We want to sell university gait labs a powered ankle exoskeleton for the left leg. The person walks on a treadmill, and the heavy drive stands on a cart behind, joined to the leg by a tether. Labs want to try control ideas on real walkers without building hardware for each one. The first sets must be in their hands this year, then about 25 systems a year. Aim for under $30,000 of parts and bought kit per system. There's no money for tooling.

It must push the toes down with 180 N m. Walking uses 30° toes-down and 25° toes-up, at up to 300°/s, with plenty of speed in hand so it can get out of the wearer's way. The toes should lift again by themselves, and that return should hold the wearer back by no more than 2 N m. Keep the worn part under 2 kg, below 460 mm from the belt, and within 110 mm of the middle of the leg on either side, because the other leg swings past. First wearers take a US 10.5 running shoe, measure about 120 mm across the upper shin, and have ankle joints 62 to 72 mm above the footbed. Researchers need force within 1% and ankle angle to 0.1°.

The cart stands 1.5 m behind the ankle, and the foot must still be free to go 300 mm forward. Two people have to wheel it through lab doors, so under 100 kg and 650 mm wide. The labs have 480 V three-phase, 30 A, on L16-30 sockets. Walker and operator each need a stop button. No software fault may overload the ankle or drive it past its natural range, and with the power off the leg must be free.

---

**Getting 180 N m to an ankle**

1. *Pull up behind the heel.* A lever with its end 155 mm behind the ankle turns a pull into toes-down torque. The pull runs from the heel to a seat behind the calf, 98 mm behind the ankle and 196 mm above it. Its arm is 147 mm upright and 120.5 mm at full toes-up. So 180 N m takes 180/0.147 = 1.22 kN upright and 180/0.1205 = 1.49 kN at worst. A 100 mm lever would need at least 1.8 kN.

2. *Rope in a conduit, not a hydraulic cylinder.* Between 30° toes-up and 45° toes-down, the heel-to-seat distance goes from 281 to 92 mm. A cylinder with that 189 mm stroke is longer than 92 mm when closed, so it doesn't fit. A 3 mm liquid-crystal-polymer rope does. At 92 mm there is still about 18 mm between the rope's end fitting and the conduit seat.

3. *Direct-drive winch.* The rope lies at 19 mm radius on a spindle fixed to the motor shaft. About 305° of bends in a worn conduit liner (friction 0.1) pass 59% of the pull. The motor therefore needs 1.49/0.59 × 19 = 48 N m. The chosen servo gives 52.3 N m continuously, and the drive is limited to 50. A 5:1 gearbox would allow a smaller motor, but at the same 2,420 rpm the ankle's free speed would drop from 1,900 to 380°/s, and the wearer would drag the gears along. There is no brake either, so with the power off the wearer can draw the rope out.

**Holding a foot without stiffening it**

4. *Toe plate and heel rope.* A rigid plate under the whole shoe would stop the sole bending at push-off. Instead the frame presses on a 7 mm plate under the toes with 180/0.183 = 984 N, and a rope under the heel carries the same force upward. A saddle in the sole spreads it over about 4,300 mm², or 0.23 MPa on the foam. The heel rope is tied to length, which sets the frame to each wearer's ankle height.

5. *A fork on each side.* A 4 mm shank strut outside and a 5 mm cheek inside each hold a flanged 8 × 22 × 7 bearing. The 6 mm heel lever runs between them, so the 8 mm steel pin is held on both sides of it. The fork's 10 mm spacer is also the hard stop, at 45° toes-down and 30° toes-up. I estimate 850 to 900 N on the most loaded bearing at rated torque, against a static rating of 1,370 N.

6. *Aluminium 7075 for the frame.* The worst case is 2 kN in the rope with the lever on its toes-down stop. Each strut's waist, 32 × 4 mm, then takes 1 kN × 108 mm, or 108 N m/683 mm³ = 158 MPa nominal. Local peaks are estimated at 260 MPa, against a yield stress near 500. The 16 mm heel rod, 137 mm between the levers' middles, sees 1.49 kN × 137/4 over 402 mm³ = 127 MPa at rated torque and full toes-up, and 104 upright.

7. *Soft cuff, high on the shin.* At 302 mm above the ankle it presses with 180/0.302 = 596 N. It slides 40 mm in the struts' slots. At its lowest the force is 682 N, so high is the normal setting. Four latex bands lift the toes.

**What stops it hurting someone**

8. *Force limits in steps, all at the heel.* The controller asks for 1.5 kN at most. The load cell's threshold opens the safety relay at 1.65 kN. A replaceable cord parts at 1.8 to 2 kN, whatever the software does. The drive's current limit protects only rope and conduit, since conduit friction lies between it and the leg.

9. *Travel.* Braking from 4.8 m/s with 125 N m on an assumed 0.013 kg m² takes 4.8²/(2 × 183) m plus 4 ms of delay, about 82 mm of rope. No switch near the end of travel could catch that alone. The drive's safety monitor therefore lowers the allowed speed toward the end, and powered travel stops at 35°. A switch on the winch, one at the ankle and the hard stop follow. The current limit applies to pulling only, so braking keeps the full 125 N m.

**A cart that fits the door**

10. *Winch across the cart.* Motor, drum and outboard bearing measure about 480 mm, which sets the cart's 568 mm width. An anchor bar joins the two winch plates and takes the conduit's push, so the rope's force closes inside the winch and not through the frame.

11. *Slotted 40 × 40 aluminium profile with plastic infill.* A welded steel cabinet would need a jig and weigh more. Profile is sawn, tapped and screwed, which suits 25 a year and the cost aim.

12. *Casters on base bars.* With the casters under the posts, about 779 N × 215/1,035 = 162 N at the top edge would tip the cart forward or back. We want it to stand a shove of 250 N. So two bars of 730 × 60 × 12 mm lie under the floor and carry the casters beyond the posts. Their feet stand at least 325 mm from the middle, which gives 807 N × 325/1,047 = 250 N.

**Making**

- Struts, levers, cheeks, stops, bridge, toe plate and saddle: milled 7075. Outer and inner struts and levers are mirrored, and their pockets keep a 1.5 mm floor.
- Heel rod, band posts and ferrules: turned 7075. Ankle pins: turned, milled and ground 42CrMo4. Spindle: turned C45 with a slotted keyway.
- Sensor box base, main box cover, encoder cover, rod sleeves and shroud cap: printed PA12, with no moulds to pay for.
- Amplifier cover: milled 6061, as a shield.
- The cart's outer sheets: laser-cut 5052, powder-coated. Winch deck: laser-cut 6061 with machined dowel holes. Winch plates and anchor bar: milled 6061. Base bars: 6061 flat bar, sawn, drilled and tapped, with rounded corners.
- Infill: 8 mm flame-retardant polypropylene, its rim routed to 7.6 mm to enter 8.2 mm slots.
- Cuff: sewn fabric and foam.
- Bought: motor, drive, switchgear, load cell, encoder, bearings, ropes, conduit, bands, casters and the shoe, whose sole we cut.

**Leads**

The load cell's lead crosses the joint close to the ankle axis. A board on the outer strut amplifies the force signal and drives the encoder lines. Two screened leads run in one sleeve to a clamp on the cart, so a tug doesn't reach the sockets.

**Assembly and service**

1. Build floor, posts, base bars with their casters, and lower rails; slide in the lower panels and the middle rails; fit the switchgear plate.
2. Build the winch on its deck, centre the outboard bearing housing on the turning spindle, lower the winch in, add the upper panels and top rails, then wire and close the cart.
3. Build forks, bridge and cuff. Join levers and heel rod, lower the forks over the levers and fit the pins.
4. Bond saddle and toe plate into the shoe, and pin the forefoot struts to the plate.
5. Fit the encoder and sensor box, thread both ropes, hook on the bands, set switches and limits, and proof-load.

For a rope change, the top sheet, guard and shroud cap come off upward. The breakaway cord is renewed each session.

**Check against the brief**

- 180 N m: takes 48 of 50 N m at the worst angle with a worn liner, on the conduit's present route; to be worked out for the new one, then proof-loaded.
- Walking range, 30° and 25°: met, 35° powered toes-down and 30° toes-up.
- Speed: met. 300°/s needs 0.81 m/s of rope, and the winch reels 4.8.
- Return under 2 N m: the bands give an estimated 1.5 at full toes-down; to be tested with rope drag, as is whether they lift the toes.
- Worn mass under 2 kg: design figure 1.4 kg, while the parts add up nearer 1.6; to be weighed.
- Height and width: met by the frame, 414 mm of 460 (416 with the cuff fully raised) and 97 mm of 110 each side. Leads loop out to about 100 mm on the outer side. Behind the calf the conduit swings out past 110 mm on the inner side; its clearance to the other leg is to be tested. That breaks the limit, so the conduit must run back within 110 mm until it's clear of the other leg's swing. Its bends and slack are then to be worked out again, as the motor has only 2 N m in hand.
- Shoe and shin: met, cut for a US 10.5 shoe, with 120 mm inside the cuff.
- Ankle height: estimated 59 to 75 mm above the footbed; to be tested on wearers.
- Force within 1%: to be tested by calibration. Angle: the encoder counts every 360/5,000 = 0.072°, fine enough for 0.1°; the joint's accuracy is to be tested.
- 300 mm forward: estimated 338 mm before the conduit goes taut on its present route; to be worked out for the new one and tested.
- Cart, without the clutch, handles and side feet: width met, 588 mm over the casters, or 638 of 650 if they swivel outward. Mass is 82 kg by design and about 88 by adding parts; to be weighed. The casters make it up to 780 mm long, and the front ones reach to 1.32 m behind the ankle; each lab is to be asked before release whether they clear its treadmill, as standing further back takes a longer conduit and tether.
- Supply: met, through an L16-30 plug. 180 N m at 300°/s takes 0.94/0.59 = 1.6 kW at the drum, and 480 V at 30 A gives 25 kVA.
- Stops and fault protection: both buttons are in; the whole chain is to be tested. The ankle can get 2 kN × 0.155 m = 310 N m before the cord parts. Whether that overloads it isn't shown: what an ankle bears must be settled first, and the cord chosen by it. Free with power off: missed. Nothing locks, but lifting the toes still turns the motor through the rope, so the drag is to be tested. But the rotor alone feels like 0.013/0.019² = 36 kg at the heel, so the leg isn't free at walking pace until the rope has been drawn out. A clutch that opens when the power goes must part drum and motor, and the winch mustn't pull again until the drive's speed monitor, which reads only the motor, has been re-zeroed to the drum. How is to be worked out, and so is the length of the clutch and the drum's second bearing, as the cart's width has only 12 mm in hand.
- Cost: not costed; parts and kit are to be added up against $30,000. No tooling, no gearbox, stock profile and a catalogue servo serve it.
- First sets this year: not shown; suppliers' delivery times are to be asked.
- Labs' own control: a socket on the cart takes their EtherCAT controller; to be tried with one.

Weak spots:
- The cart is top-heavy and can still fall on someone. Forward or back, about 250 N at the top edge tips it, and 807 × 302/1,047 = 233 N on its wheels. Sideways it's 807 × 254/1,047 = 196 N at most, and the door allows no wider stance while it rolls. That misses the 250 N we want, and forward or back nothing is in hand, so any offset of the weight from the middle is to be measured and balanced out. So it needs lower handles for rolling and side feet that fold out in use, besides being rolled slowly and used with its feet down. A tug on the conduit tips it at about 807 × 325/878 = 299 N; how hard a stumbling wearer tugs is to be measured before anyone walks in it.
- The ankle bearings reach or slightly pass their static rating when the cord parts at 2 kN, so ones with a higher rating must replace them.
- Travel protection at full speed depends on the drive's monitor being set correctly. So we lock its settings against the lab's software and prove them at full speed with the frame empty, before anyone walks in it.
- Roll and yaw have no bearings; struts and straps give instead; whether they give enough is to be tested on wearers.

The clutch, the conduit's new route, the stronger ankle bearings, the handles and the side feet aren't in the model below yet, and hold up its release.

design.py (build123d, millimetres) builds the pieces and their assembly, and ends with product, the parts list, where each made piece names the folder of its shop programs. Part 1 of 4:

FILE: design.py
"""Tethered ankle exoskeleton for the left leg, with its actuator cart. The toe points to -x; the outer side of the leg is -y."""
import math
from bisect import bisect
from functools import cache
from itertools import accumulate

from build123d import *


# Axes. Places on the side plates are (u, v): rearward and upward from the ankle axis.
ANKLE_Z = 88
TOE = (-183, -64)
HEEL = (155, -6)
ANCHOR = (98, 196)  # middle of the conduit seat
PLANTAR, DORSI = 45, 30
HEIGHT, WIDTH = 414, 194
SIDES = (-1, 1)  # outer, inner

# The ankle fork, from the middle of the leg outward
STRUT_Y, STRUT_T, STRUT_HALF, STRUT_HUB = 73.5, 4, 11, 17
LEVER_T, LEVER_HUB, LEVER_DROOP = 6, 13, 5
FORK_GAP = 2  # bearing flange and shim
LEVER_Y = STRUT_Y - FORK_GAP - LEVER_T
STOP_T, STOP_TOP, STOP_REACH = LEVER_T + 2 * FORK_GAP, 52, 44
NOSE_REACH, NOSE_RELIEF = 34, 2.5  # the toes-up stop face, thinned to pass the forefoot strut
STOP_Y = STRUT_Y - STOP_T
CHEEK_T, CHEEK_HUB = 5, 15
CHEEK_Y = STOP_Y - CHEEK_T
FORE_Y, FORE_T = LEVER_Y + LEVER_T, 6
WEB = 1.5  # floor of the lightening pockets
LEAD_IN = 0.3
TIGHT = 0.02  # a dowel's seat is reamed this much under size
SLIP = 0.04  # the hole that slides over a pressed dowel is reamed this much over size
STOP_SCREWS = [(0, 27), (0, 46)]
STOP_DOWELS = [(-6, 36.5), (6, 36.5)]
THRUST_DOWEL = (15.5, 42)  # behind the toes-down stop face
PIN_D, BEARING_D, BEARING_W, FLANGE_D, FLANGE_T = 8, 22, 7, 25, 1.5  # F608-2RS: 850 N at the rated torque, 1370 N static rating
BEARING_SEAT, PIN_FIT, RACE_D, SHIM_T = 21.99, 7.99, 12.5, FORK_GAP - FLANGE_T  # 22 N7 and 8 g6; the shims are picked to fill the fork without preload
PIN_Y = STOP_Y + FLANGE_T - BEARING_W  # the pin's shoulder
PIN_GRIP = STOP_T + 2 * (BEARING_W - FLANGE_T)  # the nut clamps inner rings, shims and lever against the shoulder, so that the pin turns with the lever
PIN_BODY, PIN_L, PIN_HEAD, PIN_SHOULDER = PIN_GRIP - 0.5, 26.5, 10, 12
PIN_THREAD, PIN_RELIEF = 6, (4.6, 1.6)  # relief: diameter and width
STUB_D, STUB_L = 4, 6.5  # carries the encoder's disc
PIN_FLATS, PIN_COLLAR, PIN_EYE, PIN_EYE_R = 6, 0.8, -5, 2  # the head is a closed eye for the heel rope, with rounded mouths

# Shank strut
STRUT_TOP = HEIGHT - ANKLE_Z
BAND_TOP, BAND_LOW = (-24, 217), (-52, 40)
WAIST_W, WAIST_V, WAIST_R = 32, 99, 35  # the waist takes the rope's whole moment when the lever lies on the toes-down stop
STRUT_OUTLINE = [(0, 0, STRUT_HUB), (21, 27, -10), (31, 50, 7), (38, 61, 6.5), (WAIST_W - STRUT_HALF + WAIST_R, WAIST_V, -WAIST_R), (43, 181, 9), (41, 240, -30),
                 (0, STRUT_TOP - STRUT_HALF, STRUT_HALF), (-26, 243, -15), (*BAND_TOP, 7), (-26, 191, -15), (-41, 32, -30)]
STRUT_POCKETS = [[(-4, 106), (13, 106), (22, 134), (-4, 134)], [(0, 138), (17, 138), (17, 162), (0, 158)],
                 [(-7, 182), (16, 188), (16, 210), (7, 224), (7, 243), (-7, 243)]]
POCKET_R = 3.5
CUFF_SLOT = (252, 316)  # 40 mm of adjustment
CUFF_SCREWS = (290, 314)
ENCODER_SCREWS = [(-14, 0), (14, 0)]
WIRE_HOLE = (-2, 68)
CLIPS = [(2, 97), (18, 58)]  # screws of the sensor clip and of the load cell lead's clip
CLIP_REACH = 8

# Heel lever and forefoot strut
LEVER_NECK, LEVER_UNDERSIDE = 136, [(-64, -4, 8), (0, 25, 41), (137, -31, -20)]
LEVER_CLIP = (48, -3)
LEVER_POCKETS = [[(66, -8.5), (102, -8), (102, 0), (66, 1.5)]]
FORE_SCREWS = [(-37, 5), (-37, -7), (-54, -1)]
FORE_DOWELS = [(-26, -5), (-65, -3)]
FORE_OUTLINE = [(*TOE, 8), (-60, -75, -60), (-24, -8, 6), (-34, 12, 8), (*BAND_LOW, 7), (-86, 36, -24)]
FORE_POCKETS = [[(-158, -56), (-116, -33), (-122, -20), (-163, -46)], [(-113, -31), (-76, -11), (-76, 8), (-119, -19)]]
ROD_D, ROD_END_D, ROD_SEAT, SPIGOT_D, SPIGOT_L = 16, 12, 12, 8, 5  # no notch in the span: 104 MPa at the rated torque
ROD_END_L, ROD_THREAD = 16, 12
SLEEVE_Y, SLEEVE_WALL, SLEEVE_PLAY, SLEEVE_COLLAR = 6.3, 1, 0.25, (22, 2)  # two sleeves keep the link in the middle of the rod
HEEL_WASHER_T = 1.6
RUN = 0.04  # running clearance, off the shaft

# Toe plate
TOE_W, TOE_T, TOE_R, TREAD_T = 18, 7, 8, 4
TOE_PIN_D, TOE_PIN_L, TOE_THREAD, TOE_THREAD_L = 8, 16, 6, 11  # ISO 7379 shoulder screw, h8, tightened to 4 N m
TOE_NECK, TOE_HEAD = (4.6, 2.6), (13, 5.5)  # diameter and length
TOE_SEAT, TOE_BUSH_D = 8, TOE_PIN_D + 2  # the shoulder stands one diameter deep in an 8 H7 seat, which takes its bending: 55 MPa at the rated torque
TOE_EAR = TOE_SEAT + TOE_THREAD_L
TOE_HALF = FORE_Y - 1.1
TOE_DROP = ANKLE_Z + TOE[1] - TREAD_T  # pin to underside
TOE_TAIL, TOE_TAIL_W, TOE_TAIL_R, TOE_ROOT_R = 32, 40, 6, 15  # let into the sole behind the pin
TOE_SCREWS = [(x, s * 13) for x in (4, 25) for s in SIDES]
INSOLE_OUTLINE = [(-3, -15), (12, -28), (37, -28), (37, 28), (12, 28), (-3, 15)]
INSOLE_T, INSOLE_BOSS, INSOLE_GRIP = 2, 8, 7  # the bosses pass through the foam and seat on the toe plate
SUNK_HEAD = 9  # ISO 10642 M4

# Heel saddle: it spreads the heel rope's 1 kN to 0.23 MPa on the foam; the origin is the middle of the rope's bore
SADDLE_AT = (45, 0, 15.5)
SADDLE_L, SADDLE_W, SADDLE_T, SADDLE_CORNER = 54, 93, 2, (24, 12)  # the corners' offset and radius
KEEL_W, KEEL_H, KEEL_R = 12, 11, 2
FAIRLEAD_D, FAIRLEAD_R = 4, 3  # a rope's bore and its rounded mouths

# Conduit bridge, ferrule and rope line
BRIDGE_TILT, BRIDGE_H, BRIDGE_WALL, BRIDGE_L, BRIDGE_BOW, BRIDGE_BOSS = 15, 20, 6, 106, 50, 11
BRIDGE_SCREWS, BRIDGE_DOWELS = (57, 99), (68, 88)  # ahead of the conduit seat
CONDUIT_D, ROPE_D = 11, 3
FERRULE_D, FERRULE_L, FERRULE_SOCKET, FERRULE_THREAD = 19, 24, 18, 12
FERRULE_BORE = 6.5  # as the conduit's liner: once the cord has parted, the rope's soft spliced eye runs through and pulls on nothing
FERRULE_SCREWS, CONDUIT_BITE = (10.5, 16.5), 0.3  # two M4 set screws hold the conduit
ROPE_FLARE, CONDUIT_FLARE = (20, 6.5), (8, 4)  # radius and length of the bell mouths
LINK_W, LINK_R, LINK_L, LINK_STEM, LINK_BORE = 11, 12.5, 24, 12, ROD_D + 2
CELL_D, CELL_L, CELL_STUD = 19, 14, 7
EYE_D, EYE_L, EYE_HOLE, EYE_NECK, EYE_T = 13, 26, 19, 13, 6.5
POST_L, POST_D, POST_STEM, POST_NECK, POST_GROOVE, POST_THREAD = WIDTH / 2 - FORE_Y - FORE_T, 13, 9, 5, 8, 7.2
BAND_W, BAND_T, BAND_Y = 3.5, 5, (88.2, 91.8)

# Cuff and shin shell: (radius, height above the floor). Both are soft and open at the inner front, where the leg steps in between the struts.
CUFF_Z, STRAP_T, STRAP_ARC, PAD_T = 366, 2, 356, 10
CUFF_R, CUFF_H = STRUT_Y - STRAP_T, HEIGHT - CUFF_Z
OPENING = 125  # degrees round the leg from the back
SPACER_D, SPACER_T = 8, 1.5  # the cuff screws clamp on spacers in the strap
CUFF_PLATE = (12, 38, 5)
SHELL_T, SHELL_TAB_W = 1.5, 38
SHELL = [(41, 206), (43, 254), (44.2, 256), (50, 304), (51.2, 306), (56.6, 343), (57.8, 345), (60, 360), (CUFF_R - PAD_T, CUFF_Z), (CUFF_R - PAD_T, HEIGHT)]
SHIN_PAD, CALF_PAD = 135, 160  # degrees round the leg
TAB_ARC, TAB_H = 158, 38

# Sensor box on the outer strut: u, v, and height above the strut
BOX_U, BOX_V, BOX_SPLIT, BOX_H = (2, 42), (110, 232), 170, 17
BOX_FLOOR, BOX_WALL, BOX_TOP, BOX_END, BOX_RIM, RIB_H = 1.5, 2, 1.5, 3, 3, 1.5
GROOVES, GROOVE_W = range(180, 221, 10), 6.5
COVER_RIBS, COVER_RIB_W = (142, 156), 3
BOARD_Z, BOARD_T = 3.5, 1.6
TONGUE_U, TONGUE_V, BOARD_U, BOARD_V = -26, (120, 160), (4.6, 39.4), (134, 208)
BOARD_OUTLINE = [(TONGUE_U, TONGUE_V[0]), (1, TONGUE_V[0]), (1, BOARD_V[0]), (BOARD_U[1], BOARD_V[0]), (BOARD_U[1], BOARD_V[1]), (BOARD_U[0], BOARD_V[1]), (BOARD_U[0], TONGUE_V[1]), (TONGUE_U, TONGUE_V[1])]
COVER_SCREWS = [(22, 148), (22, 163), (22, 180), (22, 200)]
BOARD_SCREWS = [(-5, 140), (-5, 155)]
LEAD_Z, FORCE_U, ANGLE_U, CELL_U, LEAD_D, CELL_LEAD_D = 8, 11.5, 20, 33, 5, 3
SOCKETS = {"J1": (FORCE_U, BOARD_V[1], 1), "J2": (ANGLE_U, BOARD_V[0], -1), "J3": (CELL_U, BOARD_V[0], -1), "J4": (-14, TONGUE_V[0], -1), "J5": (-4.5, TONGUE_V[0], -1)}
ENCODER_D, ENCODER_H = 33, 14.5
ENCODER_WALL, ENCODER_EXIT, DISC_SCREW_Z = 1.5, 115, 9.5

# Limit switch: its roller rides on a cam of the heel lever from about 6 degrees before the toes-down stop
CAM_R, CAM_DWELL, CAM_RAMP, CAM_DROP, CAM_FRONT, CAM_ROOT = 60, 5, 30, 2.5, 50, 3.5  # the dwell and the ramp's slope in degrees
ROLLER_AT, ROLLER_X = 56, 5  # degrees up from the rear, and along the switch
SWITCH_BACK, SWITCH_PITCH, SWITCH_T = 11.7, 6.5, 5.8  # it opens at 12.03 and may be pressed to 11.47
SWITCH_HINGE, SWITCH_ARM, SWITCH_LIFT, SWITCH_TRAVEL, ROLLER_D = (-5.4, 5.3), (10.8, 3.4), 12.5, 10.5, 4.8
SWITCH_HOLE = 3  # lets the switch be set 0.5 each way

# Shoe: rows of x, y0, y1, z0, z1, fullness; side lines of x, z
SOLE_PLAN = [(-208, 6), (-196, -24), (-160, -47), (-115, -55), (-65, -49), (-15, -44), (45, -45), (84, -31), (98, 0), (84, 31), (45, 44), (-15, 41), (-65, 46), (-120, 54), (-165, 49), (-197, 32)]
SOLE_TOP = [(-215, 33), (-170, 30), (-120, 28), (-70, 30), (-20, 38), (40, 41), (105, 43)]
SOLE_SEAM = [(-215, 19), (-183, 9), (-150, 5), (-115, 4), (-70, 6), (-20, 12), (40, 11), (75, 15), (105, 27)]
SOLE_CREASE = [(-65, 17), (-20, 24), (40, 27), (105, 35)]  # a moulded line from the arch round the heel
OUTSOLE_T = 4
UPPER = [(-203, -8, 20, 20, 40, 2.4), (-193, -23, 32, 20, 50, 2.4), (-175, -37, 43, 20, 58, 2.4), (-150, -47, 49, 20, 66, 2.4), (-118, -52, 51, 20, 80, 2.3), (-85, -49, 47, 20, 100, 2.4),
         (-48, -44, 41, 20, 127, 2.5), (-10, -41, 39, 20, 142, 3), (42, -41, 40, 20, 146, 3.4), (68, -35, 35, 20, 142, 3.4), (83, -25, 25, 20, 134, 3.2), (91, -11, 11, 20, 122, 3)]
LAST = [(-192, -10, 20, 10, 43, 2.4), (-172, -32, 38, 10, 53, 2.4), (-150, -42, 44, 10, 61, 2.4), (-118, -47, 46, 10, 74, 2.3), (-85, -44, 42, 10, 94, 2.4),
        (-48, -39, 36, 10, 120, 2.5), (-10, -36, 34, 10, 137, 3), (42, -35, 34, 10, 141, 3.4), (65, -29, 29, 10, 137, 3.4), (77, -20, 20, 10, 131, 3.2), (83, -9, 9, 10, 124, 3)]
COLLAR = [(-44, 150), (-38, 124), (-22, 106), (5, 99), (35, 106), (62, 120), (100, 121)]
LACES = [(-126, 76), (-112, 83), (-98, 91), (-85, 100), (-72, 109), (-59, 119)]
FOOTBED = [(-215, 20), (-170, 20), (-125, 20), (-70, 22), (-20, 27), (40, 29), (105, 30)]
TOE_CAP, SEAM_W, SEAM_DEEP = -140, 2, 0.8

# Cart, about the middle of its footprint
BASE_L, BASE_W, BASE_T, BASE_X = 730, 60, 12, 335  # two bars under the floor carry the casters, that far ahead of the middle and behind it
CART_AT = (1710, 450, BASE_T)  # the bars lift the cart by their thickness
CART_L, CART_W, CART_H = 451, 568, 1035
CASTER_H, SHEET_T = 70, 2
PROFILE, SLOT_W, SLOT_LIP, SLOT_DEEP, CORE_D = 40, 8.2, 4.5, 12.2, 6.8  # 40 x 40 profile, slot 8
POST_X, POST_Y = (CART_L - PROFILE) / 2, (CART_W - PROFILE) / 2
FRAME_Z = (CASTER_H + SHEET_T, CART_H - SHEET_T)
RAILS_Z = (FRAME_Z[0] + PROFILE / 2, 712, FRAME_Z[1] - PROFILE / 2)
SIDE_SPAN, CROSS_SPAN = CART_L - 2 * PROFILE, CART_W - 2 * PROFILE
DIVIDER_Z, DIVIDER_H, DIVIDER_SLOT = 510, 24, 5
END_TAP, POST_TAP, KEY_HOLE_D = 18, 16, 6.5
PANEL_T, PANEL_IN, PANEL_PLAY = 8, 11, 2  # the panels have room to grow when warm
PANEL_EDGE, PANEL_REBATE = 7.6, 14  # the sheet runs 7.65 to 8.35 thick, so its rim is routed from the inside to go into the slots
SLOT_FLOOR = PROFILE / 2 - SLOT_DEEP
PANELS = {"side": (SIDE_SPAN, RAILS_Z[0] + SLOT_FLOOR, RAILS_Z[1] - SLOT_FLOOR), "upper": (SIDE_SPAN, RAILS_Z[1] + SLOT_FLOOR, RAILS_Z[2] - SLOT_FLOOR),
          "front": (CROSS_SPAN, RAILS_Z[0] + SLOT_FLOOR, DIVIDER_Z - DIVIDER_H / 2 + DIVIDER_SLOT), "name": (CROSS_SPAN, DIVIDER_Z + DIVIDER_H / 2 - DIVIDER_SLOT, RAILS_Z[1] - SLOT_FLOOR)}
COVER_W = CART_W - 16
UPPER_BAY = (RAILS_Z[1] + PROFILE / 2 - 6, RAILS_Z[2] - PROFILE / 2 + 6)
LOWER_BAY = (RAILS_Z[0] + PROFILE / 2 - 6, RAILS_Z[1] - PROFILE / 2 + 6)
UPPER_SCREWS = [(s * POST_Y, z) for z in (760, 965) for s in SIDES]
DOOR_SCREWS = [(s * POST_Y, z) for z in (170, 630) for s in SIDES]
BOOM_Z, BOOM_RISE, BOOM_L, BOOM_W, BOOM_HOLES = 540, 35, 520, 25, (10, 35)
BOOM_SLOT, BOOM_CORE = [(12.5, 3.2), (10.3, 3.2), (10.3, 7), (8.8, 7), (4.5, 2.7)], 5.2  # 25 x 25 profile, slot 6
HOOK_HOLES, HOOK_T = (355, 380), 3
HOOK_X, HOOK_W, HOOK_H = 430, 16, 60  # the tether hangs behind this finger between sessions
BRACKET_L, BRACKET_W, BRACKET_T, BRACKET_H, BRACKET_PITCH = 80, 80, 8, 80, 44
BRACKET_SEAT = BRACKET_W - PROFILE / 2  # from the angle's corner to the post's slot
BOOM_FOOT = (14, -16)  # ahead of the post and below the bracket's middle

# Winch
DECK_Z, DECK_T, DECK_Y = RAILS_Z[1] + PROFILE / 2, 10, (-240, -60)
DECK_SCREWS = [(s * POST_X, y) for s in SIDES for y in (-215, -80)]
WINCH_S, WINCH_FRONT, WINCH_T, WINCH_FEET = 210, 120, 20, (-105, -50, 50, 93)
WINCH_DOWELS, DOWEL_D, DOWEL_DEEP, DOWEL_SLOT = (-78, 72), 6, 12, 8  # pressed into each plate's foot: the front one stands in a hole of the deck, the rear one in a slot
MOTOR_X, MOTOR_Y, MOTOR_Z = 25, -68, DECK_Z + DECK_T + WINCH_S / 2  # set back against the switchgear's weight and the tether's pull
WINCH_SPAN = 148  # motor flange to the bearing plate's inner face
MOTOR_S, MOTOR_L, MOTOR_PILOT, MOTOR_PCD, SHAFT_D, SHAFT_L = 188, 295, 180, 215, 38, 80  # IEC 60072 flange FF215
MOTOR_FLANGE, PILOT_BORE, PORT_L = 18, MOTOR_PILOT + 0.1, 40
KEY_W, KEY_H, KEY_L, KEY_Z, KEY_DEEP = 10, 8, 50, 45, 5  # DIN 6885 A
KEYWAY_DEEP, KEYWAY_RELIEF = 3.3, (46, 6)  # DIN 6885 in the hub, slotted into a relief of that diameter and width
HUB_D, HUB_Z, DRUM_D, DRUM_Z, CREST_D = 60, (12, 95), 35, (99, 140), 39
GROOVE_Z, GROOVE_LEAD, GROOVE_ROOT, GROOVE_ANGLE = 109, 4.5, 1.8, 60  # the rope's right-hand groove
JOURNAL_D, JOURNAL_FIT, JOURNAL_SHOULDER, OUTBOARD_D, OUTBOARD_W = 20, 20.01, 25, 42, 12  # 6004-2RS on 20 k6
OUTBOARD_SEAT, OUTBOARD_FLOAT = 42.03, 3  # 42 G7: the outer ring slides, and the motor's bearings locate the shaft
HOUSING_D, HOUSING_FLANGE, HOUSING_T, HOUSING_PCD, HOUSING_END = 52, 80, 8, 66, 20
HOUSING_PLAY = 1  # in the plate and round its screws: the housing centres itself on the turning spindle before they are tightened
SHROUD_BORE, SHROUD_Z, SHROUD_SPLIT = 43, (DRUM_Z[0] + 1, 138), -6  # 2 mm over the crests: a slack rope can't leave its groove; above the split it is a cap that lifts off
SHROUD_SLOT, SHROUD_SLOT_END, SHROUD_LIP = 8, 128, 4  # the rope's way out of the cap
CAP_D, CAP_PLAY, CAP_SADDLE, CAP_BOSS, CAP_SCREW_Z, CAP_SPREAD = 58, 0.3, 10, (7, 30), 143, 25  # boss: diameter and height over the axis; the screws lean so many degrees each way
WRAPS, KNOT_Z, KNOT_D, KNOT_DEEP = 4, 104, 8, 12
ROPE_Z = KNOT_Z + WRAPS * GROOVE_LEAD
ROPE_R = (DRUM_D + ROPE_D) / 2
HUB_SCREWS = (32, 62)
BAR_H, BAR_PITCH = 60, 36
GUARD_T, GUARD_PITCH = 3, 180
POWER_PORT, FEEDBACK_PORT = (120, -200), (112, -268)  # beside the motor's axis and behind its flange

# End switch of the winch. A follower runs in the drum's groove, ahead of the rope, and its cam holds a switch closed over the working stroke only.
# Places are along the shaft, rearward and upward from the guide rod, under the follower's tongue.
FOLLOWER_Z = ROPE_Z + 1.5 * GROOVE_LEAD
GUIDE_D, GUIDE_L, GUIDE_DROP, GUIDE_BORE = 6, 60, 36, 6.1
FOLLOWER_X, FOLLOWER_WALL, FOLLOWER_CAM, FOLLOWER_DWELL = (-10, 6), 6.5, 20, 5.6
FOLLOWER_TONGUE, FOLLOWER_TOP, FOLLOWER_SLOT = (5, 2.1), GUIDE_DROP - DRUM_D / 2 - 0.5, 6
END_SWITCH_AT = (2.6, FOLLOWER_CAM + SWITCH_BACK)  # set to open 20 mm of rope before the toes-down stop, and 60 past the toes-up one
ANGLE_LEG, ANGLE_T, ANGLE_L, ANGLE_SCREWS, ANGLE_THREAD = 30, 3, 16, (13, 24), 9  # the switch's bracket

# Switchgear: places are (y, z) on the cart
PLATE_X, PLATE_W, PLATE_T, CLINCH_HOLE = -CART_L / 2 + PROFILE, 420, 3, 5.4
PLATE_SCREWS = [(s * 180, z) for z in RAILS_Z[:2] for s in SIDES]
DIN_Z, DIN_Y, DIN_SCREWS, DIN_H = 540, (-205, 155), (-197, 147), 7.5  # EN 60715 top hat 35 x 7.5
MODULE_H, TIERS = 90, (18, 34)
MODULES = {"Earth block": (-176, 24, 50, 3), "Fuse holder": (-132, 54, 70, 3), "Control breaker": (-82, 36, 70, 2), "Supply": (-30, 50, 115, 8), "Safety relay": (28, 45, 110, 8), "Interface": (97, 80, 75, 12)}  # y, width, depth, terminals
DRIVE_AT, DRIVE_W, DRIVE_H, DRIVE_D = (140, 255), 105, 250, 228
DRIVE_SCREWS = [(a * 35, b * (DRIVE_H / 2 + 10)) for a in SIDES for b in SIDES]
RESISTOR_AT, RESISTOR_W, RESISTOR_L, RESISTOR_H = (-130, 240), 60, 190, 30
RESISTOR_SCREWS = [(0, s * (RESISTOR_L / 2 + 10)) for s in SIDES]
# the drive's sockets: place on its case, way out, width
DRIVE_PORTS = {"mains": ((-5, DRIVE_H / 2, 30), (0, 1, 0), 44), "control": ((-12, DRIVE_H / 2, 110), (0, 1, 0), 24), "motor": ((-12, DRIVE_H / 2, 205), (0, 1, 0), 44),
               "brake": ((-DRIVE_W / 2, 105, 16), (-1, 0, 0), 24), "feedback": ((10, 30, DRIVE_D), (0, 0, 1), 42), "bus": ((-25, -10, DRIVE_D), (0, 0, 1), 18)}
PORT_H, M12_H, BUS_JACKS = 8, 14, (-20, 20)
MOUNT_S, MOUNT_H = 19, 5  # cable tie mounts
PLATE_TIES = {"feed plate": (-142, 665, 90), "fan plate": (-70, 680, 90), "drive left": (-70, 425, 0), "drive right": (50, 425, 0),
              "brake": (-20, 365, 0), "stop plate": (22, 670, 90), "sensors": (110, 680, 90), "bus": (190, 690, 90), "floor earth": (-192, 290, 90), "panel earth": (-30, 690, 90)}
DECK_TIES = {"feed rear": (90, -140), "feed front": (-55, -140), "fan rear": (90, -102), "fan front": (-55, -102), "cover earth": (20, -190)}
WINCH_TIES = {"winch rear": (85, -160, 90), "winch middle": (-20, -125, 0), "winch front": (-135, -80, 90)}
STOP_TIE, TOP_TIE, FAN_TIE, RAIL_TIE = (22, 820), (-48, 860), (-52, 810), (-30, RAILS_Z[1])
CLAMP_AT = (222, 984)  # the screw of the signal tether's clamp
STOP_AT, RESET_AT, FORCE_AT, ANGLE_AT, BUS_AT = (-10, 920), (60, 920), (130, 800), (165, 800), (200, 900)
REMOTE_AT, STATION_AT, STATION_S, STATION_BASE, STATION_H, STATION_GLAND = (115, 950), (-150, -200), 68, 27, 53, 24  # the wearer's stop: its socket, and its box as parked on the cart
CUT_OUT, NOTCH_W, NOTCH_TO = 22.3, 3.2, 24.1  # IEC 60947-5-1 panel hole with its notch against turning
ISOLATOR_AT, GLAND_AT, EARTH_AT, FAN_AT = (-10, 900), (50, 780), (100, 780), (-150, 860)
FAN_S, FAN_T, FAN_PITCH, GRILLE_T, CORD_D = 120, 25, 105, 3, 16
EARTH_NUTS = (1, 8.5, 16)  # each on a serrated washer, with a ring terminal between; the seat is masked from the paint
FLOOR_BOND, TOP_BOND, PANEL_BOND, COVER_BOND, FRAME_BOND = (-110, -192), (-150, -48), (-8, 790), (-190, 620), -120  # earth studs
CONTACT_D, CONTACT_T = 16, 1.4  # a toothed washer spans the slot under the frame's stud and cuts through the anodising
PLUG_AT, PLUG_R, BARREL_L = (400, -150), 26, 13
STOP_BUTTON = (22, 30, 11, BARREL_L, 18.2, 10)  # thread, collar, its height, barrel, and the bore and depth for the head

# The signal tether's clamp: a rubber-lined P-clip, DIN 3016
CLAMP_D = 10  # diameter of the cable, pipe or hose that it holds
CLAMP_W = 12  # width of the steel band
CLAMP_T = 0.8  # thickness of the band
CLAMP_LINER = 1.5  # thickness of the rubber under the band
CLAMP_BEND = 1.5  # inner radius of the upper leg's bend
CLAMP_HOLE = 5.3  # screw hole
CLAMP_HX = 13.0  # from the bundle's axis to the screw
CLAMP_END = 19.0  # from the bundle's axis to the legs' end
CLAMP_RUN = 5.34  # straight rubber on the lower leg
CLAMP_ARC = 285  # how far the rubber goes round the loop
CLAMP_WIDE = 14.4  # width over the rubber
CLAMP_RISE, CLAMP_LEGS = CLAMP_D / 2 + CLAMP_LINER + CLAMP_T, 2 * CLAMP_T + 0.2

BUTTON = {3: (5.7, 1.65, 2), 4: (7.6, 2.2, 2.5), 5: (9.5, 2.75, 3), 6: (10.5, 3.3, 4), 8: (14, 4.4, 5)}  # ISO 7380: head, height, key
CAP = {2: (3.8, 1.5), 2.5: (4.5, 2), 6: (10, 5), 8: (13, 6), 12: (18, 10)}  # ISO 4762: head, key
NUT = {2: (4, 1.6), 4: (7, 3.2), 5: (8, 4.7), 6: (10, 5.2)}  # ISO 4032: across flats, height
WASHER_T, THIN_NUT_H = 1.6, 3  # ISO 7089 and ISO 4035, M6
PITCH = {2.5: 0.45, 3: 0.5, 4: 0.7, 5: 0.8, 6: 1, 8: 1.25, 12: 1.75}
CLEAR = {2.5: 2.9, 3: 3.4, 4: 4.5, 5: 5.5, 6: 6.6, 8: 9, 12: 13.5}
UP, DOWN = (Align.CENTER, Align.CENTER, Align.MIN), (Align.CENTER, Align.CENTER, Align.MAX)


def turned(point, degrees):
    c, s = math.cos(math.radians(degrees)), math.sin(math.radians(degrees))
    return point[0] * c - point[1] * s, point[0] * s + point[1] * c


def belt(circles):
    """The face inside a belt drawn anticlockwise round circles (x, y, r); a negative radius is a hollow corner."""
    ways = [math.degrees(math.atan2(b[1] - a[1], b[0] - a[0]) - math.acos((a[2] - b[2]) / math.dist(a[:2], b[:2]))) for a, b in zip(circles, circles[1:] + circles[:1])]
    on = lambda c, way: Vector(c[:2]) + Vector(turned((c[2], 0), way))
    edges = []
    for k, c in enumerate(circles):
        wrap = (ways[k] - ways[k - 1]) % 360 - 360 * (c[2] < 0)
        if c[2]:
            edges.append(Edge.make_three_point_arc(on(c, ways[k - 1]), on(c, ways[k - 1] + wrap / 2), on(c, ways[k])))
        edges.append(Edge.make_line(on(c, ways[k]), on(circles[(k + 1) % len(circles)], ways[k])))
    return Face(Wire(edges))


def rounded(points, radius):
    """A polygon with rounded corners."""
    face = Face(Wire.make_polygon(points))
    return face.fillet_2d(radius, face.vertices())


def patch(x, y, radius=0):
    """A rectangle from its two spans."""
    corners = [(x[0], y[0]), (x[1], y[0]), (x[1], y[1]), (x[0], y[1])]
    return rounded(corners, radius) if radius else Face(Wire.make_polygon(corners))


def block(x, y, z, radius=0):
    """A box from its three spans."""
    return Solid.extrude(Pos(0, 0, z[0]) * patch(x, y, radius), (0, 0, z[1] - z[0]))


def spun(points):
    """A solid of revolution about z from (radius, z)."""
    with BuildPart() as part:
        with BuildSketch(Plane.XZ):
            Polygon(*points, align=None)
        revolve(axis=Axis.Z)
    return part.part


def ring(bore, outside, z0, z1):
    return spun([(bore / 2, z0), (outside / 2, z0), (outside / 2, z1), (bore / 2, z1)])


def tap_drill(d):
    return {8: 6.8, 12: 10.2}.get(d, d - PITCH[d])


def drill_depth(d, depth):
    """To the tip of the drill, under a blind thread."""
    return depth + 2 * PITCH[d] + 0.3 * tap_drill(d)


def tapped(d, depth):
    """A blind tapped hole down from z = 0."""
    core, tip = tap_drill(d) / 2, drill_depth(d, depth)
    return spun([(0, 0), (0, -tip), (core, 0.6 * core - tip), (core, -depth), (d / 2, -depth), (d / 2, 0)])


def flare(bore, radius, length):
    """A bell mouth down from z = 0, whose arc runs into the bore without an edge."""
    with BuildPart() as mouth:
        with BuildSketch(Plane.XZ):
            add(patch((0, bore / 2 + radius), (-length, 0)))
            with Locations((bore / 2 + radius, -length)):
                Circle(radius, mode=Mode.SUBTRACT)
        revolve(axis=Axis.Z)
    return mouth.part


def coil(section, radius, z, turns=1):
    """A sweep along the drum's groove, from +y at that z; the section lies in (radius, z) about its start."""
    path = Edge.make_helix(GROOVE_LEAD, turns * GROOVE_LEAD, radius)
    return Pos(0, 0, z) * Rot(0, 0, 90) * Solid.sweep(Plane.XZ * Pos(radius, 0) * section, path, is_frenet=True)


def at(point, z, x=None):
    """The place at a point whose z points that way."""
    return Location(Plane(origin=point, z_dir=z, x_dir=x or ((0, 1, 0) if abs(z[0]) > 0.9 else (1, 0, 0))))


def arch(x, y0, y1, z0, z1, n):
    """A flat-bottomed section across the shoe; n = 2 is an ellipse, more is fuller."""
    turns = [k * math.pi / 200 for k in range(201)]
    fine = [Vector(x, (y0 + y1) / 2 + (y1 - y0) / 2 * math.copysign(abs(math.cos(t)) ** (2 / n), math.cos(t)), z0 + (z1 - z0) * round(math.sin(t), 9) ** (2 / n)) for t in turns]
    run = [0, *accumulate((b - a).length for a, b in zip(fine, fine[1:]))]
    spots = [(bisect(run, s := run[-1] * k / 12) - 1, s) for k in range(1, 12)]
    points = [fine[0], *(fine[i] + (fine[i + 1] - fine[i]) * ((s - run[i]) / (run[i + 1] - run[i])) for i, s in spots), fine[-1]]
    return Wire([Edge.make_spline(points, parameters=list(range(13))), Edge.make_line(fine[-1], fine[0])])


def lofted(rows, count=24):
    """A smooth solid through rows, taken at even steps on curves that never overshoot them."""
    steps = [math.hypot(b[0] - a[0], max(abs(v - u) for u, v in zip(a[1:5], b[1:5]))) for a, b in zip(rows, rows[1:])]
    rates = [[(v - u) / h for u, v in zip(a, b)] for a, b, h in zip(rows, rows[1:], steps)]
    slopes = [rates[0], *([2 * p * q / (p + q) if p * q > 0 else 0 for p, q in zip(a, b)] for a, b in zip(rates, rates[1:])), rates[-1]]
    sections = []
    for i in range(count):
        s, k = i * sum(steps) / (count - 1), 0
        while k < len(steps) - 1 and s > steps[k]:
            s, k = s - steps[k], k + 1
        t, h = s / steps[k], steps[k]
        sections.append(arch(*[(1 + 2 * t) * (1 - t) ** 2 * a + t * (1 - t) ** 2 * h * p + t * t * (3 - 2 * t) * b + t * t * (t - 1) * h * q for a, b, p, q in zip(rows[k], rows[k + 1], slopes[k], slopes[k + 1])]))
    return Solid.make_loft(sections)


def above(line, drop=0):
    """All that lies above a side line of the shoe."""
    points = [(x, z - drop) for x, z in line]
    with BuildPart() as part:
        with BuildSketch(Plane.XZ):
            with BuildLine():
                Spline(*points)
                Polyline(points[-1], (points[-1][0], 200), (points[0][0], 200), points[0])
            make_face()
        extrude(amount=80, both=True)
    return part.part


def on_bridge(ahead):
    du, dv = turned((-ahead, 0), BRIDGE_TILT)
    return ANCHOR[0] + du, ANCHOR[1] + dv


STOP_FACE = PLANTAR - LEVER_DROOP  # slope of the lever's top edge at full toes-down
SWITCH_SCREWS = [turned((s * SWITCH_PITCH / 2 - ROLLER_X, CAM_R + SWITCH_BACK), ROLLER_AT - 90) for s in SIDES]
CAM_END = ROLLER_AT - PLANTAR + CAM_DWELL
SWITCH_PRESSED = SWITCH_LIFT + math.degrees(math.atan2(*SWITCH_ARM[::-1]) - math.asin((SWITCH_BACK - ROLLER_D / 2 - SWITCH_HINGE[1]) / math.hypot(*SWITCH_ARM)))  # the lever's turn on a cam's dwell
BOOM_BOLTS = [tuple(a + b for a, b in zip(BOOM_FOOT, turned((h, 0), BOOM_RISE))) for h in BOOM_HOLES]


# ---------------------------------------------------------------- worn frame; a side plate's z = 0 is its face toward the leg

@cache
def make_outer_shank_strut():
    with BuildPart() as strut:
        extrude(belt(STRUT_OUTLINE), STRUT_T)
        for pocket in STRUT_POCKETS:
            extrude(rounded(pocket, POCKET_R), STRUT_T - WEB, mode=Mode.SUBTRACT)
        with Locations(Rot(180, 0, 0)):
            CounterSinkHole(BEARING_SEAT / 2, BEARING_SEAT / 2 + LEAD_IN, counter_sink_angle=90)  # F608 seat
        with BuildSketch():
            for d, places in ((CLEAR[4], [*STOP_SCREWS, BAND_TOP]), (3 - TIGHT, STOP_DOWELS), (3, CLIPS + COVER_SCREWS + BOARD_SCREWS), (2.5, ENCODER_SCREWS), (SWITCH_HOLE, SWITCH_SCREWS), (6, [WIRE_HOLE]),
                              (CLEAR[5], map(on_bridge, BRIDGE_SCREWS)), (4 - TIGHT, [THRUST_DOWEL]), (4 + SLIP, map(on_bridge, BRIDGE_DOWELS))):
                with Locations(*places):
                    Circle(d / 2)
            SlotCenterPoint((0, sum(CUFF_SLOT) / 2), (0, CUFF_SLOT[1]), CLEAR[4])
        extrude(amount=STRUT_T, mode=Mode.SUBTRACT)
    return strut.part


def make_inner_shank_strut():
    return mirror(make_outer_shank_strut(), Plane.XY)


@cache
def make_outer_heel_lever():
    neck = turned((LEVER_NECK, LEVER_HUB + 20), -LEVER_DROOP)
    ramp = turned((CAM_R - CAM_DROP, CAM_DROP / math.tan(math.radians(CAM_RAMP))), CAM_END)
    with BuildPart() as lever:
        with BuildSketch() as outline:
            with BuildLine():  # the limit switch's cam
                flank = CenterArc((0, 0), CAM_R, 0, CAM_END)
                Polyline(flank @ 1, ramp, (CAM_FRONT, ramp[1]), (CAM_FRONT, 0), flank @ 0)
            make_face()
            add(belt([*LEVER_UNDERSIDE, (*HEEL, 10), (*neck, -20), (0, 0, LEVER_HUB), (-48, LEVER_HUB - 16, 16)]))
            fillet(outline.vertices().filter_by_position(Axis.X, STOP_REACH, CAM_R).sort_by(Axis.Y)[:2], CAM_ROOT)
            fillet(outline.vertices().sort_by(Axis.Y)[-3:], 1.5)
        extrude(amount=LEVER_T)
        for pocket in LEVER_POCKETS:
            extrude(rounded(pocket, POCKET_R), LEVER_T - WEB, mode=Mode.SUBTRACT)
        for d, place in ((PIN_D, (0, 0)), (SPIGOT_D, HEEL)):
            with Locations(Pos(*place) * Rot(180, 0, 0)):
                CounterSinkHole(d / 2, d / 2 + LEAD_IN, counter_sink_angle=90)
        for d, places in ((4, FORE_SCREWS), (4 - TIGHT, FORE_DOWELS), (3, [LEVER_CLIP])):
            with Locations(*places):
                Hole(d / 2)
    return lever.part


def make_inner_heel_lever():
    return mirror(make_outer_heel_lever(), Plane.XY)


@cache
def make_outer_forefoot_strut():
    with BuildPart() as strut:
        extrude(belt(FORE_OUTLINE), FORE_T)
        for pocket in FORE_POCKETS:
            extrude(rounded(pocket, POCKET_R - 1), FORE_T - WEB, mode=Mode.SUBTRACT)
        with Locations(Pos(*TOE) * Rot(180, 0, 0)):
            CounterSinkHole(TOE_BUSH_D / 2, TOE_BUSH_D / 2 + LEAD_IN, counter_sink_angle=90)  # bush seat, 10 H7
        for d, places in ((CLEAR[4], [*FORE_SCREWS, BAND_LOW]), (4 + SLIP, FORE_DOWELS)):
            with Locations(*places):
                Hole(d / 2)
    return strut.part


def make_inner_forefoot_strut():
    return mirror(make_outer_forefoot_strut(), Plane.XY)


def make_fork_cheek():
    corner = STRUT_HALF - 4
    with BuildPart() as cheek:
        extrude(belt([(0, 0, CHEEK_HUB), (corner, STOP_TOP - 4, 4), (-corner, STOP_TOP - 4, 4)]), CHEEK_T)
        with Locations((0, 0, CHEEK_T)):
            CounterSinkHole(BEARING_SEAT / 2, BEARING_SEAT / 2 + LEAD_IN, counter_sink_angle=90)  # F608 seat
        for d, places in ((4, STOP_SCREWS), (3, STOP_DOWELS)):
            with Locations(*places):
                Hole(d / 2)
    return cheek.part


def make_hard_stop():
    """Spacer of the fork. The lever's top edge lands on one slanted face at each end of the travel."""
    with BuildPart() as stop:
        with BuildSketch() as outline:
            add(patch((-NOSE_REACH, STOP_REACH), (0, STOP_TOP)))
            for face in (Rot(0, 0, STOP_FACE) * Pos(0, LEVER_HUB), Rot(0, 0, -DORSI) * Pos(0, LEVER_HUB), Rot(0, 0, STOP_FACE + 90) * Pos(0, -STOP_REACH), Rot(0, 0, -DORSI - 90) * Pos(0, -NOSE_REACH)):
                with Locations(face):
                    Rectangle(160, 60, align=(Align.CENTER, Align.MAX), mode=Mode.SUBTRACT)
            fillet(outline.vertices(), 2)
        extrude(amount=STOP_T)
        for z in (0, STOP_T - NOSE_RELIEF):
            add(block((-NOSE_REACH, -STRUT_HALF), (0, STOP_TOP), (z, z + NOSE_RELIEF)), mode=Mode.SUBTRACT)
        for d, places in ((CLEAR[4], STOP_SCREWS), (3 + SLIP, STOP_DOWELS), (4 + SLIP, [THRUST_DOWEL])):
            with Locations(*places):
                Hole(d / 2)
    return stop.part


def make_inner_ankle_pin():
    """A 6 mm spanner holds the head's flats in line with the heel rope while the nut is tightened."""
    r, relief, thread, head = (d / 2 for d in (PIN_FIT, PIN_RELIEF[0], PIN_THREAD, PIN_SHOULDER))
    land = PIN_BODY + PIN_RELIEF[1]
    with BuildPart() as pin:
        add(spun([(0, -PIN_HEAD), (head, -PIN_HEAD), (head, 0), (r, 0), (r, PIN_BODY - 0.5), (r - 0.5, PIN_BODY),
                  (relief, PIN_BODY), (relief, land), (thread, land), (thread, PIN_L - 0.6), (thread - 0.6, PIN_L), (0, PIN_L)]))
        with Locations(*[(0, s * (PIN_FLATS + PIN_SHOULDER) / 2, -PIN_COLLAR) for s in SIDES]):
            Box(PIN_SHOULDER, PIN_SHOULDER, PIN_HEAD, align=DOWN, mode=Mode.SUBTRACT)
        with Locations((0, 0, PIN_EYE)):
            Cylinder(FAIRLEAD_D / 2, PIN_SHOULDER, rotation=(90, 0, 0), mode=Mode.SUBTRACT)
        fillet(pin.edges(Select.LAST).filter_by(GeomType.CIRCLE), PIN_EYE_R)
    return pin.part


def make_ankle_pin():
    """The outer pin, which also turns the encoder."""
    with BuildPart() as pin:
        add(make_inner_ankle_pin())
        with Locations((0, 0, PIN_L)):
            Cylinder(STUB_D / 2, STUB_L, align=UP)
        chamfer(pin.edges().sort_by(Axis.Z)[-1], LEAD_IN)
    return pin.part


def make_heel_rod():
    end = LEVER_Y + SPIGOT_L
    half = [((ROD_D - RUN) / 2, ROD_SEAT), (ROD_END_D / 2, LEVER_Y - ROD_END_L), (ROD_END_D / 2, LEVER_Y), (SPIGOT_D / 2, LEVER_Y), (SPIGOT_D / 2, end - 0.5), (SPIGOT_D / 2 - 0.5, end), (0, end)]
    with BuildPart() as rod:
        add(spun([(x, -z) for x, z in half[::-1]] + half))
        with Locations(at((0, 0, end), (0, 0, 1)), at((0, 0, -end), (0, 0, -1))):
            add(tapped(4, ROD_THREAD), mode=Mode.SUBTRACT)
    return rod.part


def make_rod_sleeve():
    inside = [(d / 2 + SLEEVE_PLAY, z) for d, z in ((ROD_D, SLEEVE_Y), (ROD_D, ROD_SEAT), (ROD_END_D, LEVER_Y - ROD_END_L), (ROD_END_D, LEVER_Y))]
    with BuildPart() as sleeve:
        add(spun([(r + SLEEVE_WALL, z) for r, z in inside] + inside[::-1]))
        add(ring(ROD_D + 2 * SLEEVE_PLAY, SLEEVE_COLLAR[0], SLEEVE_Y, SLEEVE_Y + SLEEVE_COLLAR[1]))
    return sleeve.part


def toe_outline():
    with BuildSketch() as outline:
        Rectangle(TOE_W, 2 * TOE_HALF)
        Rectangle(TOE_TAIL, TOE_TAIL_W, align=(Align.MIN, Align.CENTER))
        fillet(outline.vertices().filter_by_position(Axis.Y, -TOE_TAIL_W, TOE_TAIL_W).group_by(Axis.X)[0], TOE_ROOT_R)
        fillet(outline.vertices().group_by(Axis.X)[-1], TOE_TAIL_R)
    return outline.sketch


def make_toe_plate():
    with BuildPart() as plate:
        extrude(Pos(0, 0, -TOE_DROP) * toe_outline(), TOE_DROP + TOE_R)
        with BuildSketch(Plane.YZ):
            add(patch((TOE_EAR - TOE_HALF, TOE_HALF - TOE_EAR), (TOE_T - TOE_DROP, 30), 3))
        extrude(amount=TOE_TAIL, both=True, mode=Mode.SUBTRACT)
        fillet(plate.edges().filter_by(Axis.Y).group_by(Axis.Z)[-1], TOE_R)
        with Locations(*[at((0, s * TOE_HALF, 0), (0, s, 0)) for s in SIDES]):
            Hole(TOE_THREAD / 2, TOE_EAR + 1)
            CounterSinkHole(TOE_PIN_D / 2, TOE_PIN_D / 2 + LEAD_IN, TOE_SEAT, 90)  # the shoulder's seat, 8 H7
        with Locations(*[at((x, y, -TOE_DROP), (0, 0, -1)) for x, y in TOE_SCREWS]):
            CounterSinkHole(CLEAR[4] / 2, SUNK_HEAD / 2, counter_sink_angle=90)
    return plate.part


def make_toe_tread():
    with BuildPart() as tread:
        extrude(toe_outline(), TREAD_T)
        corners = tread.edges().filter_by(Axis.Z).group_by(Axis.Y)
        fillet(corners[0] + corners[-1], 2)
    return tread.part


def insole_blank(thickness):
    with BuildPart() as plate:
        extrude(Pos(0, 0, INSOLE_GRIP) * rounded(INSOLE_OUTLINE, 6), thickness)
        with Locations(*TOE_SCREWS):
            Cylinder(INSOLE_BOSS / 2, INSOLE_GRIP, align=UP)
    return plate.part


def make_insole_plate():
    """Lies flush in the footbed; with the toe plate it clamps the sole. z = 0 is the toe plate's top."""
    with BuildPart() as plate:
        add(insole_blank(INSOLE_T))
        with Locations(*TOE_SCREWS):
            Hole(4 / 2)
    return plate.part


def saddle_blank(longer=0):
    """A plate on a keel; drawn longer toward the inner side, it is the slot in the sole."""
    y, r = SADDLE_CORNER
    half = [(SADDLE_L / 2 - r, y, r), (KEEL_W / 2, SADDLE_W / 2 - 1, 1), (-KEEL_W / 2, SADDLE_W / 2 - 1, 1), (r - SADDLE_L / 2, y, r)]
    with BuildPart() as saddle:
        extrude(belt([(a, b + longer, c) for a, b, c in half] + [(-a, -b, c) for a, b, c in half]), KEEL_H / 2, both=True)
        with BuildSketch(Plane.XZ):
            with Locations(*[(s * (KEEL_W + SADDLE_L) / 2, -SADDLE_T - KEEL_H / 2) for s in SIDES]):
                RectangleRounded(SADDLE_L, 2 * KEEL_H, KEEL_R)
        extrude(amount=SADDLE_W + longer, both=True, mode=Mode.SUBTRACT)
    return saddle.part


def make_heel_saddle():
    with BuildPart() as saddle:
        add(saddle_blank())
        Cylinder(FAIRLEAD_D / 2, SADDLE_W, rotation=(90, 0, 0), mode=Mode.SUBTRACT)
        fillet(saddle.edges(Select.LAST).filter_by(GeomType.CIRCLE), FAIRLEAD_R)
    return saddle.part


def make_conduit_bridge():
    """A bow round the calf; the origin is the middle of the conduit seat."""
    x, y, end, inner = BRIDGE_WALL / 2 - BRIDGE_BOW, STRUT_Y - BRIDGE_BOW, 1 - BRIDGE_L, BRIDGE_WALL - BRIDGE_BOW
    blend = (BRIDGE_WALL / 2 + 12, BRIDGE_BOSS + 7, -12)
    half = [blend, (x, y, BRIDGE_BOW), (end, STRUT_Y - 1, 1), (end, STRUT_Y - BRIDGE_WALL + 1, 1), (x, y, inner), (-blend[0], *blend[1:])]
    with BuildPart() as bridge:
        extrude(belt([(0, 0, BRIDGE_BOSS), *half, (0, 0, BRIDGE_BOSS), *[(a, -b, r) for a, b, r in half[::-1]]]), BRIDGE_H / 2, both=True)
        Hole(FERRULE_THREAD / 2)  # M12 x 1
        for d, places in ((5, BRIDGE_SCREWS), (4 - TIGHT, BRIDGE_DOWELS)):
            with Locations(*[(-ahead, 0) for ahead in places]):
                Cylinder(d / 2, 2 * STRUT_Y, rotation=(90, 0, 0), mode=Mode.SUBTRACT)
    return bridge.part

def make_ferrule():
    r, stem, bore, socket, floor = FERRULE_D / 2, FERRULE_THREAD / 2, FERRULE_BORE / 2, CONDUIT_D / 2 + 0.05, FERRULE_L - FERRULE_SOCKET
    with BuildPart() as ferrule:
        add(spun([(bore, -BRIDGE_H), (stem - 0.7, -BRIDGE_H), (stem, 0.7 - BRIDGE_H), (stem, -2), (stem - 0.75, -2), (stem - 0.75, 0), (r, 0), (r, FERRULE_L - 4), (r - 1, FERRULE_L),
                  (socket, FERRULE_L), (socket, floor), (bore, floor)]))
        with Locations(at((0, 0, -BRIDGE_H), (0, 0, -1))):
            add(flare(FERRULE_BORE, *ROPE_FLARE), mode=Mode.SUBTRACT)
        with Locations((0, 0, FERRULE_L)):
            add(flare(2 * socket, *CONDUIT_FLARE), mode=Mode.SUBTRACT)
        with Locations(*[at((0, 0, z), (0, 1, 0)) for z in FERRULE_SCREWS]):
            Cylinder(4 / 2, FERRULE_D, align=UP, mode=Mode.SUBTRACT)
    return ferrule.part


def make_load_link():
    corner = LINK_STEM / 2 - 1
    with BuildPart() as link:
        extrude(belt([(0, 0, LINK_R), (corner, LINK_L - 1, 1), (-corner, LINK_L - 1, 1)]), LINK_W)
        with Locations((0, 0, LINK_W)):
            CounterSinkHole(LINK_BORE / 2, LINK_BORE / 2 + LEAD_IN, counter_sink_angle=90)  # bush seat, 18 H7
        with Locations(at((0, LINK_L, LINK_W / 2), (0, 1, 0))):
            add(tapped(6, CELL_STUD + 2), mode=Mode.SUBTRACT)
    return link.part


def make_rope_eye():
    with BuildPart() as eye:
        Cylinder(EYE_D / 2, EYE_L, align=UP)
        chamfer(eye.edges().sort_by(Axis.Z)[-1], 1.5)
        with Locations(Rot(180, 0, 0)):
            add(tapped(6, CELL_STUD + 2), mode=Mode.SUBTRACT)
        with Locations(*[(0, s * (EYE_T + EYE_D) / 2, EYE_NECK) for s in SIDES]):
            Box(EYE_D, EYE_D, EYE_L, align=UP, mode=Mode.SUBTRACT)
        with Locations((0, 0, EYE_HOLE)):
            Cylinder(FAIRLEAD_D / 2, EYE_D, rotation=(90, 0, 0), mode=Mode.SUBTRACT)
        fillet(eye.edges(Select.LAST).filter_by(GeomType.CIRCLE), FAIRLEAD_R)
    return eye.part


def make_band_post():
    r, neck, low = POST_D / 2, POST_NECK / 2, POST_L - 1 - POST_GROOVE
    with BuildPart() as post:
        add(spun([(0, 0), (POST_STEM / 2, 0), (POST_STEM / 2, low - 1), (r, low - 1), (r, low), (neck, low), (neck, POST_L - 1), (r, POST_L - 1), (r, POST_L), (0, POST_L)]))
        with Locations(Rot(180, 0, 0)):
            add(tapped(4, POST_THREAD), mode=Mode.SUBTRACT)
    return post.part


def sector(r0, r1, height, arc):
    """A curved strip about z, with its middle on +x."""
    with BuildPart() as strip:
        with BuildSketch(Plane.XZ.rotated((0, 0, -arc / 2))):
            add(patch((r0, r1), (0, height)))
        revolve(axis=Axis.Z, revolution_arc=arc)
    return strip.part


def cuff_screw_places(radius):
    return [at((0, s * radius, ANKLE_Z + v - CUFF_Z), (0, s, 0)) for s in SIDES for v in CUFF_SCREWS]


def shell_panel(outside):
    """Half a turn of cloth, with its middle on +x. The origin is the middle of the cuff's lower edge."""
    with BuildPart() as panel:
        with BuildSketch(Plane.XZ.rotated((0, 0, -90))):
            Polygon(*[(r, z - CUFF_Z) for r, z in outside], *[(r - SHELL_T, z - CUFF_Z) for r, z in outside[::-1]], align=None)
        revolve(axis=Axis.Z, revolution_arc=180)
    return panel.part


def make_shin_shell():
    """Half of the stretch wrap round the shin. It goes on upward as the pads' lining, so that no edge bears on the leg."""
    return shell_panel(SHELL)


SHELL_TAB = [(r + SHELL_T, z) for r, z in SHELL if z < CUFF_Z]


def make_shell_tab():
    with BuildPart() as tab:
        add(shell_panel(SHELL_TAB))
        Box(WIDTH, SHELL_TAB_W, HEIGHT, mode=Mode.INTERSECT)
    return tab.part


def make_cuff_strap():
    with BuildPart() as strap:
        add(sector(CUFF_R, STRUT_Y, CUFF_H, STRAP_ARC), rotation=(0, 0, OPENING + 180))
        with Locations(*cuff_screw_places(CUFF_R)):
            Cylinder(SPACER_D / 2, 10, mode=Mode.SUBTRACT)
    return strap.part


def make_strap_tab():
    return sector(STRUT_Y, STRUT_Y + STRAP_T, TAB_H, TAB_ARC)


def make_shin_pad():
    return sector(CUFF_R - PAD_T, CUFF_R, CUFF_H, SHIN_PAD)


def make_calf_pad():
    return sector(CUFF_R - PAD_T, CUFF_R, CUFF_H, CALF_PAD)


CUFF_PLATE_V = sum(CUFF_SCREWS) / 2
CUFF_PLATE_HOLES = [(0, v - CUFF_PLATE_V) for v in CUFF_SCREWS]


def make_cuff_plate():
    """Clamps the strap to the strut, sunk between the pads."""
    with BuildPart() as plate:
        with BuildSketch():
            RectangleRounded(*CUFF_PLATE[:2], 4)
            with Locations(*CUFF_PLATE_HOLES):
                Circle(4 / 2, mode=Mode.SUBTRACT)
        extrude(amount=CUFF_PLATE[2])
    return plate.part


BOX_INSIDE = (BOX_U[0] + BOX_WALL, BOX_U[1] - BOX_WALL)
GROMMETS = [(FORCE_U, BOX_V[1], 1, LEAD_D), (ANGLE_U, BOX_V[0], -1, LEAD_D), (CELL_U, BOX_V[0], -1, CELL_LEAD_D)]


def make_box_base():
    with BuildPart() as base:
        add(block(BOX_U, BOX_V, (0, BOX_RIM)))
        add(block(BOX_INSIDE, BOX_V, (BOX_FLOOR, BOX_RIM)), mode=Mode.SUBTRACT)
        add(block((TONGUE_U - 1, BOX_U[1]), (TONGUE_V[0] - 1, TONGUE_V[1] + 1), (0, BOX_FLOOR), 2))
        for v in (BOX_V[0], BOX_V[1] - BOX_END):
            add(block((BOX_INSIDE[0] + 0.3, BOX_INSIDE[1] - 0.3), (v, v + BOX_END), (0, BOX_H - BOX_TOP)))
        with Locations(*COVER_SCREWS, *BOARD_SCREWS):
            Cylinder(3.5, BOARD_Z, align=UP)
            Hole(CLEAR[3] / 2)
        with Locations(*map(on_bridge, BRIDGE_SCREWS)):
            Hole(10 / 2)  # the bridge's screw heads locate the base
        for u, v, way, d in GROMMETS:
            with Locations(at((u, v, LEAD_Z), (0, way, 0))):
                Cylinder((d + 3) / 2, BOX_END, align=DOWN, mode=Mode.SUBTRACT)
    return base.part


def channel(span, height, screws):
    """A cover of the sensor box, with pillars that clamp the board."""
    with BuildPart() as cover:
        add(block(BOX_U, span, (BOX_RIM + 0.3, height)))
        chamfer(cover.edges().filter_by(Axis.Y).group_by(Axis.Z)[-1], 1)
        add(block(BOX_INSIDE, span, (0, BOX_H - BOX_TOP)), mode=Mode.SUBTRACT)
        with Locations(*[(u, v, BOARD_Z + BOARD_T) for u, v in screws]):
            Cylinder(3.2, BOX_H - BOX_TOP - BOARD_Z - BOARD_T, align=UP)
            Hole(CLEAR[3] / 2)
    return cover.part


def make_box_cover():
    with BuildPart() as cover:
        add(channel((BOX_V[0], BOX_SPLIT - 0.3), BOX_H, COVER_SCREWS[:2]))
        add(block((0, BOX_INSIDE[0] + 1), (TONGUE_V[0] - 1, TONGUE_V[1] + 1), (0, BOARD_Z + BOARD_T + 0.6)), mode=Mode.SUBTRACT)
        with Locations(*[(sum(BOX_U) / 2, v, BOX_H) for v in COVER_RIBS]):
            Box(BOX_INSIDE[1] - BOX_INSIDE[0], COVER_RIB_W, RIB_H, align=UP)
    return cover.part


def make_amplifier_cover():
    with BuildPart() as cover:
        add(channel((BOX_SPLIT, BOX_V[1]), BOX_H + RIB_H, COVER_SCREWS[2:]))
        with Locations(*[(sum(BOX_U) / 2, v, BOX_H) for v in GROOVES]):
            Box(60, GROOVE_W, RIB_H, align=UP, mode=Mode.SUBTRACT)
    return cover.part


def make_encoder_cover():
    inside = ENCODER_D / 2 + 0.3
    with BuildPart() as cover:
        with Locations((0, 0, 0.3)):
            Cylinder(inside + ENCODER_WALL, ENCODER_H + ENCODER_WALL, align=UP)
        fillet(cover.edges().sort_by(Axis.Z)[-1], 1.5)
        Cylinder(inside, ENCODER_H, align=UP, mode=Mode.SUBTRACT)
        with Locations(*ENCODER_SCREWS):
            Hole(CLEAR[2.5] / 2)
        with PolarLocations(inside, 1, ENCODER_EXIT):
            Box(8, 6, 8, align=UP, mode=Mode.SUBTRACT)  # the lead's way out
    return cover.part


def make_sensor_board():
    with BuildPart() as board:
        extrude(rounded(BOARD_OUTLINE, 1), BOARD_T)
        with Locations(*COVER_SCREWS, *BOARD_SCREWS):
            Hole(3.2 / 2)
    return board.part


# ---------------------------------------------------------------- bought parts of the worn frame

def sole_walls(shrink=(0, 0)):
    with BuildPart() as sole:
        for z, swell in ((-5, (0.985, 0.96)), (18, (1, 1.03)), (50, (0.985, 0.95))):
            with BuildSketch(Plane.XY.offset(z)):
                with BuildLine():
                    Spline(*[(x * (swell[0] - shrink[0]), y * (swell[1] - shrink[1])) for x, y in SOLE_PLAN], periodic=True)
                make_face()
        loft()
    return sole.part


@cache
def sole_blank():
    with BuildPart() as sole:
        add(sole_walls())
        with BuildSketch(Plane((TOE[0], 0, TREAD_T + TOE_T))):
            add(toe_outline())
            Rectangle(2 * TOE_W, 2 * TOE_HALF, align=(Align.MAX, Align.CENTER))
        extrude(amount=-30, mode=Mode.SUBTRACT)  # rebate for the toe plate
        with Locations(SADDLE_AT):
            add(saddle_blank(SADDLE_W), mode=Mode.SUBTRACT)
    return sole.part


def make_shoe_midsole():
    with BuildPart() as hollow:
        add(lofted(LAST))
        add(above(FOOTBED), mode=Mode.INTERSECT)
    with BuildPart() as crease:
        add(above(SOLE_CREASE, SEAM_W / 2))
        add(above(SOLE_CREASE, -SEAM_W / 2), mode=Mode.SUBTRACT)
        add(sole_walls((0.01, 0.02)), mode=Mode.SUBTRACT)
    with BuildPart() as sole:
        add(sole_blank())
        add(crease.part, mode=Mode.SUBTRACT)
        add(above(SOLE_SEAM), mode=Mode.INTERSECT)
        add(above(SOLE_TOP), mode=Mode.SUBTRACT)
        add(hollow.part, mode=Mode.SUBTRACT)  # the foot stands down between the midsole's walls
        with Locations((TOE[0], 0, TREAD_T + TOE_T)):
            add(insole_blank(2 * INSOLE_T), mode=Mode.SUBTRACT)
    return sole.part
